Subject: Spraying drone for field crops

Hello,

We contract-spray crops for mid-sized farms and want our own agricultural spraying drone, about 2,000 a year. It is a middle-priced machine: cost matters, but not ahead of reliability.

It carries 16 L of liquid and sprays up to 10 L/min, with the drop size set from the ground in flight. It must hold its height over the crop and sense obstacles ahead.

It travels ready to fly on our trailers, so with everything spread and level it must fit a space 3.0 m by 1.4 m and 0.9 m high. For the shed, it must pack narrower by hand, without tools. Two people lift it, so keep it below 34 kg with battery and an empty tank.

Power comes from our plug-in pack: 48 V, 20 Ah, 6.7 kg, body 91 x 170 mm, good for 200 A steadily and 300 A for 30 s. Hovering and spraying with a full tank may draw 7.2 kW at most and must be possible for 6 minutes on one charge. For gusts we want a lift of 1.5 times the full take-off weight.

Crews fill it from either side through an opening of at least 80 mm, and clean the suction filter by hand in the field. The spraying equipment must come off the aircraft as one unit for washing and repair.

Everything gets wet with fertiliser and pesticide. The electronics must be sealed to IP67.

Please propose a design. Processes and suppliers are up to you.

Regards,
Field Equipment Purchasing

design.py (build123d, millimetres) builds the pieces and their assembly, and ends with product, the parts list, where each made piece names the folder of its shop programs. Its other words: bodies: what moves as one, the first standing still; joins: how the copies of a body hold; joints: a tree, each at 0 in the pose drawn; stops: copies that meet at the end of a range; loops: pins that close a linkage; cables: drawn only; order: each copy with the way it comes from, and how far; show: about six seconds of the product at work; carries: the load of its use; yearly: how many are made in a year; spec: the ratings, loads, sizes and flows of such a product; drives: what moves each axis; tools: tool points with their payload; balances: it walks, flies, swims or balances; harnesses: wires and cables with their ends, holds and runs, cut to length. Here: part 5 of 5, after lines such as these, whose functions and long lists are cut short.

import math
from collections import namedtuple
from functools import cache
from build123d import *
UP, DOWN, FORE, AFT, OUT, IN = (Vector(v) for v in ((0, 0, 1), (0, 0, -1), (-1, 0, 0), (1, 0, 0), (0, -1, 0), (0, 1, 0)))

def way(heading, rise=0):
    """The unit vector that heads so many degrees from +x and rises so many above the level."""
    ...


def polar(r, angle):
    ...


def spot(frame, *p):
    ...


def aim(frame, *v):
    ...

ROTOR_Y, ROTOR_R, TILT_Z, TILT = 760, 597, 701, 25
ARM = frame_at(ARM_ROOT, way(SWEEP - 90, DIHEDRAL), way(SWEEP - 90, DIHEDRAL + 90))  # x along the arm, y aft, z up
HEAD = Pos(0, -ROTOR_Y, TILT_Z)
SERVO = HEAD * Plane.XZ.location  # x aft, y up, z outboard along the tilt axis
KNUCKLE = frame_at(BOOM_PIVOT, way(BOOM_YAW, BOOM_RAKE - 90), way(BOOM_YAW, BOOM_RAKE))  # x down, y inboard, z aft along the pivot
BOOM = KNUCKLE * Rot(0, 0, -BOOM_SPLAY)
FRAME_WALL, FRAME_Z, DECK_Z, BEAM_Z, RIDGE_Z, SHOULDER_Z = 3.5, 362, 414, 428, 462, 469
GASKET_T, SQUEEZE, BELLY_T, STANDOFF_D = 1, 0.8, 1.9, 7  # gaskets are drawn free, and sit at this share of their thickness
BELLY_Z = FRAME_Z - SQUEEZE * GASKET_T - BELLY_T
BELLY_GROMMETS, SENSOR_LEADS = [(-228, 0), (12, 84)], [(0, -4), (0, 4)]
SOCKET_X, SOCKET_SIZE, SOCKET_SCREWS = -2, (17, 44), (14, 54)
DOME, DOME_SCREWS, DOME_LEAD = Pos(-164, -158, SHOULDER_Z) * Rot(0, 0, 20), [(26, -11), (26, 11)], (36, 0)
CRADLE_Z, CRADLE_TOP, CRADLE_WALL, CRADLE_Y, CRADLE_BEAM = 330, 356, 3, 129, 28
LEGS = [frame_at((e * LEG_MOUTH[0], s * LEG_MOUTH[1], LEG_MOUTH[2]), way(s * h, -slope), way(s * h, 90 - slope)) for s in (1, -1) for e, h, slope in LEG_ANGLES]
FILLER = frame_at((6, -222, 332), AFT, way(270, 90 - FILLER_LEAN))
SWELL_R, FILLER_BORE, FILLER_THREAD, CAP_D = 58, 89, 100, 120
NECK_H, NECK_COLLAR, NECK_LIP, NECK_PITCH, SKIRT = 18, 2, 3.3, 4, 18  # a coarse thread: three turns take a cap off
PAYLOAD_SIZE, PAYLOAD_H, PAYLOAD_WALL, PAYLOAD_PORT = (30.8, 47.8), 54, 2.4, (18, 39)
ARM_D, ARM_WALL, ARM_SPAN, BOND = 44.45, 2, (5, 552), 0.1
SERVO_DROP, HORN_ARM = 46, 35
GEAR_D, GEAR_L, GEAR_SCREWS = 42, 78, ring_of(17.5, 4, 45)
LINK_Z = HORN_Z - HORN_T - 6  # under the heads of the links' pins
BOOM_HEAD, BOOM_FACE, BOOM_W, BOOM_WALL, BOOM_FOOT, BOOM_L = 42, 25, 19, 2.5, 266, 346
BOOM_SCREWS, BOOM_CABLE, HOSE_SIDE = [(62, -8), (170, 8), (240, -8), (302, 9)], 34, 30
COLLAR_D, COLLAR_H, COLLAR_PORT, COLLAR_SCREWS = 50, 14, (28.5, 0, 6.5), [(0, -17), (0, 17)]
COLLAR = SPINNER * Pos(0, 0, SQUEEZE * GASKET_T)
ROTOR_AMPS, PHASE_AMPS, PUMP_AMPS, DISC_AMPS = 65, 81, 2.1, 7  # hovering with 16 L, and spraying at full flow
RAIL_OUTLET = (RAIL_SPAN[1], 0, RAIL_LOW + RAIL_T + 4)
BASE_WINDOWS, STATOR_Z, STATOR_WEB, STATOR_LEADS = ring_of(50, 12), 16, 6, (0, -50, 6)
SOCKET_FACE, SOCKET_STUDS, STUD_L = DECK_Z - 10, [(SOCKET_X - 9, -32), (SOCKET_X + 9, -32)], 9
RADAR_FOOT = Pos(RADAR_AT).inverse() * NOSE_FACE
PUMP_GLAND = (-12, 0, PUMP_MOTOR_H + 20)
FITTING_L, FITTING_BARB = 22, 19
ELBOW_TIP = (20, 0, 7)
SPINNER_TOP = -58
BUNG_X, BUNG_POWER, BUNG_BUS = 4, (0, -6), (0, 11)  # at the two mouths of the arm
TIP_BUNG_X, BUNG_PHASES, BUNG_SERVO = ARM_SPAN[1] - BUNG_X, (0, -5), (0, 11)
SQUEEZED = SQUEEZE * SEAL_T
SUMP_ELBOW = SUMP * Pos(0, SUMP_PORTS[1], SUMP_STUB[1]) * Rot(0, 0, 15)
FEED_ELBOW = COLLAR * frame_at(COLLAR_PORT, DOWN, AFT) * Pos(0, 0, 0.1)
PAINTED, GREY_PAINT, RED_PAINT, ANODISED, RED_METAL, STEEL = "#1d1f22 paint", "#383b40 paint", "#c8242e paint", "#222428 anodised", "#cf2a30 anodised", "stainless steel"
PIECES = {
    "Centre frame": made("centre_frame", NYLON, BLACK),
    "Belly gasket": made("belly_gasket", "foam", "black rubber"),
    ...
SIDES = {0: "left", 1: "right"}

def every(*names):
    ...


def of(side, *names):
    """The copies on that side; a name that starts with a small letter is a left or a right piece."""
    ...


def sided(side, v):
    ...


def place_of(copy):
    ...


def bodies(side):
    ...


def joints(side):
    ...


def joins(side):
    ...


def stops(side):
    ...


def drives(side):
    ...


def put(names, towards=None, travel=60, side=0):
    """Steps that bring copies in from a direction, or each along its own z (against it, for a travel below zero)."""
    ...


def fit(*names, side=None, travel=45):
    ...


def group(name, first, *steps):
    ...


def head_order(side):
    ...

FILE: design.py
def arm_order(side):
    s, along, up, pivot = SIDES[side], aim(ARM, 1), aim(ARM, 0, 0, 1), aim(KNUCKLE, 0, 0, 1)

    def bring(name, towards, travel=60):
        return put([f"@{s} {name[1:]}"] if name[0] == "@" else of(side, name), towards, travel, side)

    def screws(*names, travel=45):
        return fit(*names, side=side, travel=travel)

    return [
        *head_order(side),
        group(f"{s} atomiser", of(side, "Atomiser motor", "Atomiser shaft"), screws("Collar gasket", "Feed collar", "Collar screw", "Feed elbow", "Spray disc", "Disc screw")),
        group(f"{s} boom", of(side, "Controller saddle"), screws("Rail bush", "Rail plug"), bring("boom bracket", -up), screws("Knuckle screw"), bring("Boom front", pivot, 12), screws("Boom bolt", "Boom washer", "Boom spring", "Boom nut"),
              bring("Knuckle guard", OUT), screws("Knuckle guard screw"), bring("@atomiser", pivot)),
        group(f"{s} case", of(side, "Controller case"), bring("Thermal pad", -up), screws("Lamp lens", "Case vent")),
        group(f"{s} controller", of(side, "Controller board"), bring("@case", up), screws("Controller board screw")),  # the heavy leads are soldered to the bare board first
        group(f"{s} arm", of(side, "Arm tube"), bring("Arm bumper", -along, 140), bring("Arm socket", -along), bring("Root seal", -along), bring("@boom", -up, 90), bring("@controller", up), screws("Case screw"),
              bring("Arm bung", -along, 25), bring("Tip bung", along, 25), bring("head mount", along, 120), screws("Tube screw"), bring("@head", OUT, 160), screws("Mount washer"), screws("Mount bolt", travel=90), screws("Mount nut")),
        *bring("@arm", along), *screws("Hinge pin", travel=65), *screws("Hinge nut"),
        *bring("Lock band", -aim(ARM, 0, 1)), *screws("Band pin", travel=80), *bring("Lock lever", up), *bring("Lever spring", up), *bring("Lever nut", up), *screws("Lever screw"), *screws("Lock catch", "Lock screw", travel=25),
        *put(of(side, "Plunger body", "Plunger pin"), travel=25)]


def pump_order(side):
    s, (lower, upper) = SIDES[side], of(side, "Roller carrier")
    return [
        group(f"{s} pump rotor", [lower], fit("Roller pin", "Pump roller", side=side), put([upper]), put(of(side, "Pump tube"), FORE, 90), fit("Pump fitting", side=side)),
        group(f"{s} pump case", of(side, "Pump case"), fit("Pump bush", side=side)),
        group(f"{s} pump", of(side, "Pump lid"), put(of(side, "Pump motor", "Pump shaft")), fit("Pump motor screw", side=side), put([f"@{s} pump rotor"], DOWN), put([f"@{s} pump case"], DOWN)),
        group(f"{s} cap", of(side, "Filler cap"), fit("Tank vent", side=side), fit("Filler seal", side=side, travel=-30))]


CORED = list(zip(every("Left blade", "Right blade"), every("Left blade core", "Right blade core")))
ORDER = [
    {"put": ["Centre frame-1"]}, *fit("Frame insert", travel=-6), *put(every("Nose plate"), UP), *fit("Beam plate", "Plate screw"),
    *(step for side in SIDES for step in put(of(side, "Nut plate"), -aim(ARM, 1), 30, side)),
    *(group(f"{s} root", of(side, "Root socket"), fit("Catch nut", side=side, travel=-25)) for side, s in SIDES.items()),
    *(step for side, s in SIDES.items() for step in put([f"@{s} root"], aim(ARM, 1), 45, side)),
    *fit("Root screw", "Battery socket", "Socket screw", "Satellite antenna", "Radio antenna", "Antenna screw", "Strap eye", "Eye screw"),
    *put(["Nose radar-1"], FORE), *fit("Radar screw"),
    group("flight controller", ["Flight case-1"], fit("Flight damper", travel=-30), fit("Flight board", "Flight board screw")),
    *fit("Flight pad"), *put(["@flight controller"], UP), *fit("Flight case screw", "Frame breather", "Hood", "Hood screw", "Hub board", "Hub screw"),
    *arm_order(0), *arm_order(1),
    *fit("Stud nut", travel=15), *fit("Boom rear", "Boom screw", "Boom bush", "Servo gasket", "Servo cover", "Servo cover screw"), *fit("Servo bush", travel=10), *fit("Head cap", "Cap screw"),
    group("belly", ["Belly plate-1"], put(["Sensor bracket-1"], DOWN), fit("Bracket bolt", "Bracket nut"),
          put(["Ground camera-1"], DOWN), put(["Terrain radar-1"], FORE), fit("Sensor screw", "Sensor grommet", "Payload grommet")),
    *put(["Belly gasket-1"], DOWN), *put(["@belly"], DOWN), *fit("Belly screw"),  # its three leads are plugged into the hub before it shuts
    *put(["Guard-1"], DOWN, 90), *fit("Guard bolt", "Guard nut"),
    *pump_order(0), *pump_order(1),
    group("tank", ["Tank-1"], put(every("Tank insert"), DOWN), fit("Filler neck", "Sump neck", "Level grommet", "Level sensor"), put(["Strainer-1"], DOWN)),
    group("sump", ["Sump plate-1"], fit("Sump nut", "Sump elbow", "Sump seal")),
    group("payload hub", ["Payload board-1"], put(["Payload cover-1"], UP), fit("Payload board screw", "Cover grommet"), put(["Payload gasket-1"], DOWN)),
    *(group(cap, [cap], put(every("Leg insert")[2 * k:2 * k + 2], travel=20)) for k, cap in enumerate(every("Leg cap"))),
    group("cradle", ["Cradle-1"], fit("Cradle insert", travel=-4)),
    *(group(f"{s} skid", of(side, "skid"), fit("Rivet nut", side=side)) for side, s in SIDES.items()),
    group("payload", ["Tank tray-1"], put(["@left skid", "@right skid"], DOWN, 340), fit("Tray bolt", "Tray nut"), [{"put": ["@tank"], "path": [[60, 0, 60], [0, 0, 300]]}], fit("Tank washer", "Tank bolt"), put(["@sump"], DOWN, 30),
          put(["@left pump", "@right pump", "@payload hub"], AFT, 130), fit("Pump bolt", "Pump nut", "Payload bolt", "Payload nut", travel=50),
          put(["@cradle"], UP, 110), *(put([f"@{cap}"], aim(leg, 1)) for cap, leg in zip(every("Leg cap"), LEGS)), fit("Leg bolt", "Leg screw")),
    *put(["@payload"], DOWN, 120), *put(every("Latch base", "Latch lever", "Latch bail", "Catch plate")), *fit("Latch screw", "Catch screw"),
    *(step for side, s in SIDES.items() for step in put([f"@{s} cap"], aim(FILLER, *UP), 30, side)),
    *(group(blade, [core], put([blade], UP)) for blade, core in CORED),
    *fit("Lower clamp", "Clamp spacer", "Blade bush"), *put([*of(0, "Blade washer")[:2], *of(1, "Blade washer")[:2]]), *put([f"@{blade}" for blade, _ in CORED], UP),
    *put([*of(0, "Blade washer")[2:], *of(1, "Blade washer")[2:]]), *fit("Upper clamp", "Clamp screw", "Blade bolt washer", "Blade bolt", "Trim washer", "Trim screw"),
    *put(["Battery case-1", "Battery head-1"], UP, 360),
]


# 48 V, 130 A in hover, 250 A at full thrust: battery (its electronic switch cuts all) -> a 150 A fuse for each arm, in the socket -> socket studs -> 10 mm2 pair in each arm -> controller board.
#   Controller board: bridge, limited to 125 A of supply and 200 A of phase current -> three AWG6 phases, bullets under the cap -> rotor motor, 81 A, sensorless;
#   3 A fuse -> servo board -> gear motor with Hall sensors and an output encoder; 10 A fuse -> atomiser motor, which has its own driver. The RUN line shuts the bridge off when it drops.
# 48 V, 4.6 A: the socket's auxiliary outlet, 10 A fuse -> hub board; 7 A fuse -> sealed plug pair -> payload board -> 3 A fuse for each pump; level sensor on 3.3 V.
# 12 V: flight board, nose radar, terrain radar and camera each have a 1 A fuse and a converter of their own on the hub board.
# One CAN bus runs from servo to servo by way of both controllers and the flight board; a second joins flight board, sensors and payload. Four coaxial leads join the antennas.
BUS, AUX = ([("GND", "black"), (f"{bus}H", high), (f"{bus}L", low)] for bus, high, low in (("CAN", "yellow", "green"), ("AUX", "orange", "blue")))
PAYLOAD_PLUG, PHASE_PLUGS = (60, 97, 262), (0, -22, -106)  # where the payload and, about the tilt axis, the motor's leads are parted
HOSE_D = 10


def xyz(v, digits=1):
    return [round(u, digits) for u in Vector(v)]


def socket(board, ref, **more):
    return {"board": board, "ref": ref, **more}


def outlet(copy, at, out, by="lead", **more):
    """An end on a bought unit, given in the unit's own frame."""
    return {"on": copy, "by": by, "at": xyz(spot(place_of(copy), *at), 2), "out": xyz(aim(place_of(copy), *out), 4), **more}


def harness(name, after, a, b, run, holds=None, **content):
    return {"name": name, "after": after, "ends": {"a": a, "b": b}, "holds": holds or {}, "runs": list(run) if isinstance(run, tuple) else [run], **content}


def wires(nets, size, amps, loaded=2, signals=None, skin="silicone"):
    return [[net, f"a.{k}", f"b.{k}", *((f"{size} {skin} {colour}", amps) if k <= loaded else (f"{signals or size} {skin} {colour}", 0.05))] for k, (net, colour) in enumerate(nets, 1)]


def cable(nets, mm2, d, amps, supply_mm2=None):
    cores = [[net, str(k), str(k), *((f"{colour} {supply_mm2 or mm2} mm2", amps) if k <= 2 else (colour, 0.05))] for k, (net, colour) in enumerate(nets, 1)]
    return [{"kind": f"{len(nets)}x{mm2} twisted PUR cable", "d": d, "from": "a", "to": "b", "cores": cores}]


def through_cover(side, lead):
    copy = f"Cover grommet-{side + 1}"
    return {"cover": {"by": copy, "at": xyz(spot(place_of(copy), *SENSOR_LEADS[lead], PAYLOAD_WALL / 2)), "along": list(FORE)}}


def taped(y, d=1.4):
    """A hold under the deck, between the hub and the flight controller."""
    return {"deck": {"by": "tape", "on": "Centre frame-1", "at": [-150, y, DECK_Z - FRAME_WALL - d / 2], "along": list(FORE)}}

def side_harnesses(side):
    s, n = SIDES[side].title(), side + 1
    esc, servo, inlet, tube, boom = (f"{name}-{n}" for name in ("Controller board", "Servo board", "Servo bush", "Arm tube", "Boom rear"))

    def via(frame, *points):
        return [xyz(sided(side, spot(frame, *p))) for p in points]

    def near(copy, *points):
        return [xyz(spot(place_of(copy), *p)) for p in points]

    def hold(frame, at, along, **how):
        return {**how, "at": via(frame, at)[0], "along": sided(side, aim(frame, *along))}

    def bunged(kind, x, hole):
        return {"bung": hold(ARM, (x, *hole), AFT, by=f"{kind} bung-{n}", after=f"{kind} bung-{n}")}

    def bullets(out, **more):
        """Three sleeved 8 mm gold bullets."""
        return {"by": "bullet", "body": f"{SIDES[side]} arm", "at": via(HEAD, PHASE_PLUGS)[0], "out": sided(side, out), "row": list(AFT), "pitch": 10.5, "amps": 150, "mm2": 16, **more}

    def hose(name, after, a, b, run, holds=None):
        return harness(f"{s} {name}", after, a, b, run, holds, cables=[{"kind": "white PVC hose 10x7", "d": HOSE_D, "from": "a", "to": "b"}])

    def coax(kind, ref, lead, y, lengths, before, beyond):
        antenna = f"{kind} antenna-{n}"
        return harness(f"{s} {kind.lower()} lead", "Hub screw-1", outlet(antenna, (*lead, 0), DOWN), socket("Flight board-1", f"J{ref + side}", exit=list(FORE), keyed="by length"),
                       ["a", lengths[0], *via(Pos(), *before), "deck", lengths[1], *via(Pos(), *beyond), "b"], taped(y if side else -y), cables=[{"kind": "coax", "d": 1.4, "from": "a", "to": "b"}])

    saddled, headed, hinged = f"@{s.lower()} boom", f"Mount nut-{2 * n}", f"Hinge nut-{n}"
    studs = [sided(side, (x, y, SOCKET_FACE)) for x, y in SOCKET_STUDS]
    pressure, suction = of(side, "Pump fitting")
    phases = wires([("U", "black"), ("V", "black"), ("W", "black")], "AWG6", PHASE_AMPS, 3)
    beside, along_boom = polar((ARM_D + HOSE_D) / 2 + 0.3, -15), (-6, BOOM_FACE + HOSE_D / 2 - 0.6)
    return [
        {"name": f"{s} power", "after": saddled,
         "ends": {**{pole: outlet("Battery socket-1", at, sided(side, way(250)), "ring M5", row=list(DOWN), after=hinged) for pole, at in zip(("plus", "minus"), studs)}, "esc": socket(esc, "J1", after=esc)},
         "holds": {"fork": hold(Pos(), (-28, -78, 397), way(225)), **bunged("Arm", BUNG_X, BUNG_POWER)},
         "runs": [["plus", 40, "fork"], ["minus", 50, "fork"], ["fork", 275, *via(Pos(), (-80, -92, 385), (-135, -95, 395), (-138, -140, 415)), *via(ARM, (-30, 0, -5)), "bung", 440, *via(ARM, (100, 0, -10), (310, -4, -4), (375, 0, -10)), "esc"]],
         "wires": [["+48V", "plus.1", "esc.1", "10 mm2 silicone red", ROTOR_AMPS + DISC_AMPS], ["GND", "minus.1", "esc.2", "10 mm2 silicone black", ROTOR_AMPS + DISC_AMPS]]},
        harness(f"{s} arm bus", saddled, socket("Hub board-1", f"J{2 + side}", after=hinged, fitted_in_place=True, keyed="by its side"), socket(esc, "J3"),
                {"via": ["a", 265, *via(Pos(), (-96, -50, 412), (-108, -95, 412), (-112, -128, 414), (-112, -150, 430)), *via(ARM, (-30, 3, 10)), "bung", 490, *via(ARM, (100, 10, 8), (240, -10, 10), (380, 14, 2), (420, 13, -2), (437, 3, 12)), "b"], "cover": "twisted"},
                bunged("Arm", BUNG_X, BUNG_BUS), wires=wires([("RUN", "white"), *BUS], "AWG26", 0.05)),
        harness(f"{s} phases", saddled, socket(esc, "J2", after=esc), bullets(IN, mates=f"{s} motor leads.a", after=headed),
                ["a", 110, *via(ARM, (480, 0, 6), (505, 0, -10)), "bung", 37, "b"], bunged("Tip", TIP_BUNG_X, BUNG_PHASES), wires=phases),
        harness(f"{s} motor leads", headed, bullets(OUT, mates=f"{s} phases.b"), outlet(f"Stator-{n}", STATOR_LEADS, DOWN), ["a", 170, *via(HEAD, (0, -60, -100), (0, -76, -75), (0, -70, -35), (0, -54, 5)), "b"], wires=phases),
        harness(f"{s} servo supply", saddled, socket(esc, "J5"), socket(servo, "J1", after=f"Servo gasket-{n}", fitted_in_place=True),
                {"via": ["a", 130, *via(ARM, (456, -5, 8), (478, -14, -2)), "bung", 108, *near(inlet, (-4, -45, 8), (-2, -10, 14)), "inlet", 25, "b"], "cover": "twisted"},
                bunged("Tip", TIP_BUNG_X, BUNG_SERVO) | {"inlet": {"by": inlet, "at": near(inlet, (0, 0, 0))[0], "along": list(UP), "after": inlet}}, wires=wires([("SERVO", "red"), *BUS], "AWG24", 1.1)),
        harness(f"{s} servo motor", f"Servo board screw-{2 * n}", outlet(f"Servo gear-{n}", (*polar(GEAR_D / 2, -75), GEAR_L - 6), way(-75)), socket(servo, "J2"), ["a", 45, *near(servo, (8, -30, -1), (9, -28, 13)), "b"],
                wires=wires([("MA", "yellow"), ("MB", "green"), ("MC", "blue"), ("GND", "black"), ("+3V3", "red"), ("HALL_A", "orange"), ("HALL_B", "brown"), ("HALL_C", "violet"), ("CLOCK", "white"), ("ANGLE", "grey")], "AWG26", 1.1, 3, "AWG28")),
        harness(f"{s} atomiser", saddled, socket(esc, "J4", fitted_in_place=True), outlet(f"Atomiser motor-{n}", (0, 0, SPINNER_TOP), DOWN),
                {"via": ["a", 135, *via(ARM, (444, 0, -10), (462, 0, -30)), "rail", 200, *via(Pos(), (10, -722, 560), (40, -712, 578), (68, -682, 556), (70, -648, 505)), "boom", 310, *via(BOOM, (50, 2, 2), (170, -2, 0), (240, 2, 0)), "b"], "cover": "sleeve"},
                {"rail": hold(ARM, RAIL_OUTLET, AFT, by=f"Rail bush-{n}"), "boom": hold(BOOM, (BOOM_CABLE, 0, BOOM_FACE - 1), DOWN, by=f"Boom bush-{n}", after=f"Boom bush-{n}")},
                wires=wires([("DISC", "red"), ("GND", "black"), ("SPEED", "white"), ("TURNS", "yellow")], "AWG18", DISC_AMPS, signals="AWG22", skin="PTFE")),
        harness(f"{s} pump lead", "Payload nut-1", socket("Payload board-1", f"J{2 + side}", keyed="by its side", after="Payload board-1"), outlet(f"Pump motor-{n}", PUMP_GLAND, UP),
                ["a", 56, "cover", 240, *via(Pos(), (54, -36, 146), (50, -72, 152), (45, -104, 200), (55, -119, 252)), "b"], through_cover(side, side),
                cables=cable([(f"PUMP_{s[0]}", "red"), ("GND", "black"), (f"SPEED_{s[0]}", "white"), (f"TURNS_{s[0]}", "yellow"), (f"WAY_{s[0]}", "blue")], 0.25, 5.2, PUMP_AMPS)),
        coax("Satellite", 2, DOME_LEAD, 44, (165, 110), [(-140, -130, 428), (-150, -110, 414), (-128, -64, 405)], [(-205, -32, 402), (-222, -21, 414)]),
        coax("Radio", 4, (0, 0), 19, (148, 78), [(-85, -72, 430), (-112, -38, 402)], [(-180, -22, 402), (-195, -20, 413)]),
        hose("suction hose", "Payload nut-1", outlet(f"Sump elbow-{n}", ELBOW_TIP, AFT, "fitting"), outlet(suction, (0, 0, FITTING_L), UP, "fitting"), ["a", 343, *via(Pos(), (60, -36, 60), (170, -40, 61), (218, -70, 90)), "b"]),
        hose("spray hose", "Catch screw-1", outlet(pressure, (0, 0, FITTING_L), UP, "fitting"), outlet(f"Feed elbow-{n}", ELBOW_TIP, AFT, "fitting"),
             (["a", 320, *via(Pos(), (218, -146, 165), (175, -140, 280)), "cradle"],
              {"via": ["cradle", 375, *via(Pos(), (10, -145, 365)), *via(ARM, (5, 56, -52), (80, 36, -18)), "root", 142, "arm", 315, *via(KNUCKLE, (-8, 14, 38)), "knee"], "cover": "sleeve"},
              ["knee", 86, "foot", 142, "b"]),
             {"cradle": hold(Pos(), (95, -CRADLE_Y - HOSE_D / 2 - 0.5, 344), FORE, tie="Cradle-1"), "root": hold(ARM, (160, *beside), AFT, tie=tube), "arm": hold(ARM, (300, *beside), AFT, tie=tube),
              "knee": hold(BOOM, (140, *along_boom), AFT, tie=boom), "foot": hold(BOOM, (225, *along_boom), AFT, tie=boom)})]


def through_belly(copy, at=(0, 0)):
    return {"belly": {"by": copy, "at": xyz(spot(place_of(copy), *at, BELLY_T / 2)), "along": list(DOWN)}}


def sensor_lead(name, after, ref, rail, at, out, run, holds):
    return harness(name, after, socket("Hub board-1", ref, keyed="any of the three fits"), outlet(f"{name}-1", at, out), ["a", *run, "b"], holds, cables=cable([(rail, "red"), *AUX], 0.25, 4.4, 0.7))


def belly_lead(name, ref, rail, at, side, outside):
    """Its loop lets a hand plug it in while the belly plate is held below the frame."""
    s = 2 * side - 1
    holds = {"plate": {"by": "tape", "on": "Belly plate-1", "at": [-140, s * 20, BELLY_Z + BELLY_T + 2.2], "along": list(FORE)}, **through_belly("Sensor grommet-1", SENSOR_LEADS[side])}
    return sensor_lead(name, "Sensor grommet-1", ref, rail, at, UP, [200, [-105, s * 34, 408], [-70, s * 52, 392], [-85, s * 34, 365], "plate", 115, [-205, s * 10, 386], "belly", *outside], holds)


PAYLOAD_CABLE = cable([("+48V", "red"), *AUX], 0.34, 5.4, 2 * PUMP_AMPS, 0.75)
HARNESSES = [
    *side_harnesses(0), *side_harnesses(1),
    harness("Hub supply", "Hub screw-1", outlet("Battery socket-1", (SOCKET_X, 0, SOCKET_FACE), DOWN, "XT30", row=list(IN)), socket("Hub board-1", "J1"), ["a", 115, [-25, -6, 376], [-58, -16, 395], "b"],
            wires=wires([("VBAT", "red"), ("GND", "black")], "AWG18", 4.6)),
    harness("Flight bus", "Hub screw-1", socket("Hub board-1", "J4"), socket("Flight board-1", "J1"), {"via": ["a", 105, [-122, -8, 402], [-160, -2, 396], "b"], "cover": "twisted"},
            wires=wires([("FLIGHT", "red"), *BUS, ("RUN", "white"), *AUX[1:]], "AWG26", 0.3)),
    sensor_lead("Nose radar", "Hub screw-1", "J5", "NOSE", RADAR_FOOT.position, AFT, [54, "deck", 125], taped(11, 4.4)),
    belly_lead("Terrain radar", "J6", "TERRAIN", (0, -20, 8), 0, [105, [-245, -12, 330], [-268, -18, 342]]),
    belly_lead("Ground camera", "J7", "CAMERA", (8, 10, 9), 1, [55]),
    harness("Payload feed", "Payload grommet-1", socket("Hub board-1", "J8"), {"by": "Deutsch 4", "at": list(PAYLOAD_PLUG), "out": list(UP), "row": list(AFT), "mates": "Payload lead.b", "after": "Catch screw-1"},
            ["a", 200, [-55, 24, 392], [-25, 40, 372], [0, 76, 390], "belly", 95, [34, 92, 338], "b"], through_belly("Payload grommet-1"), cables=PAYLOAD_CABLE),
    harness("Payload lead", "Payload nut-1", socket("Payload board-1", "J1", after="Payload board-1"), {"by": "Deutsch 4", "at": list(PAYLOAD_PLUG), "out": list(DOWN), "row": list(AFT), "mates": "Payload feed.b", "after": "Catch screw-1"},
            ["a", 57, [100, 10, 143], "cover", 195, [48, 26, 134], [48, 58, 134], [60, 86, 152], [61, 95, 195], "b"], through_cover(1, 0), cables=PAYLOAD_CABLE),
    harness("Level sensor", "Payload nut-1", socket("Payload board-1", "J4", after="Payload board-1"), outlet("Level sensor-1", (0, 0, 8), UP), ["a", 54, "cover", 47, "b"], through_cover(0, 1),
            cables=cable([("+3V3", "red"), ("GND", "black"), ("LEVEL", "white")], 0.34, 5, 0.05)),
]


def tether(side):
    """The wire that keeps a filler cap: from a swivel under the vent to a loop round the neck."""
    def at(body, point, along):
        return [body, xyz(sided(side, spot(FILLER, *point))), sided(side, aim(FILLER, *along))]

    loop = [at("frame", (*polar(FILLER_THREAD / 2 + 0.7, a), 0.6), way(a - 90)) for a in range(-45, -406, -45)]
    return {"d": 1, "finish": STEEL, "through": [at(f"{SIDES[side]} cap", (8, 0, NECK_H + SQUEEZED + 3.4), way(0, 25)), at("frame", (78, -4, 12), way(250, -60)), at("frame", (*polar(CAP_D / 2 + 6, -18), 0.6), way(215)), *loop]}


def at_work(second, left, right):
    running = {f"{s} {joint}": rate * second for s in SIDES.values() for joint, rate in (("rotor", 540), ("pump", 240), ("disc", 720), *((f"roller {k}", -720) for k in (1, 2, 3)))}
    return {"move": {**running, "left servo": left, "right servo": right, "left fold": 0, "right fold": 0}, "seconds": 1.5, "steady": True}


product = {
    "name": "Two-rotor tilting spray drone, 16 L",
    "yearly": 2000,
    "pieces": PIECES,
    "bodies": {"frame": ["Centre frame-1"], **bodies(0), **bodies(1)},
    "joins": [*joins(0), *joins(1), ["Sump neck-1", "Tank-1", "weld"], ["Frame breather-1", "Centre frame-1", "glue"], ["Payload gasket-1", "Payload cover-1", "glue"], ["Level sensor-1", "Level grommet-1", "press"], ["Strainer-1", "Tank-1", "snap"], ["Battery head-1", "Belly plate-1", "snap"]],
    "joints": [*joints(0), *joints(1)],
    "stops": [*stops(0), *stops(1)],
    "loops": [{"between": [f"{s} link {k + 1}", f"{s} head"], "at": sided(side, spot(SERVO, x, 0, LINK_Z + 2.5)), "axis": list(IN)} for side, s in SIDES.items() for k, x in enumerate((-HORN_ARM, HORN_ARM))],
    "drives": [*drives(0), *drives(1)],
    "tools": [{"on": "Tank-1", "at": [-80, 0, 215], "payload_kg": 16}],
    "balances": True,
    "carries": [{"on": ["Tank-1"], "newtons": 160}],
    "cables": [tether(side) for side in SIDES],
    "harnesses": HARNESSES,
    "order": ORDER,
    "show": [at_work(1.5, TILT, TILT), at_work(3, -TILT, -TILT), at_work(4.5, TILT, -TILT), at_work(6, 0, 0)],
    "spec": {"size": [None, None, 805], "grams": 28700, "volts": 48, "watts": 7200,  # the mass is an estimate: with battery, tank empty
             "ip": 67,  # each board is varnished and lies in a sealed housing, which its leads leave through rubber
             "loads": [{"on": shaft, "newtons": 350, "way": list(UP)} for shaft in every("Motor shaft")],
             "flows": [{"of": "water", "bar": 0.1, "in": xyz(a), "out": xyz(b), "bore": 3} for a, b in ((spot(FILLER, 0, 0, -10), spot(SUMP_ELBOW * Pos(ELBOW_TIP), -1)), (spot(FEED_ELBOW * Pos(ELBOW_TIP), -1), spot(COLLAR, 4.7, 0, COLLAR_H)))]},
}
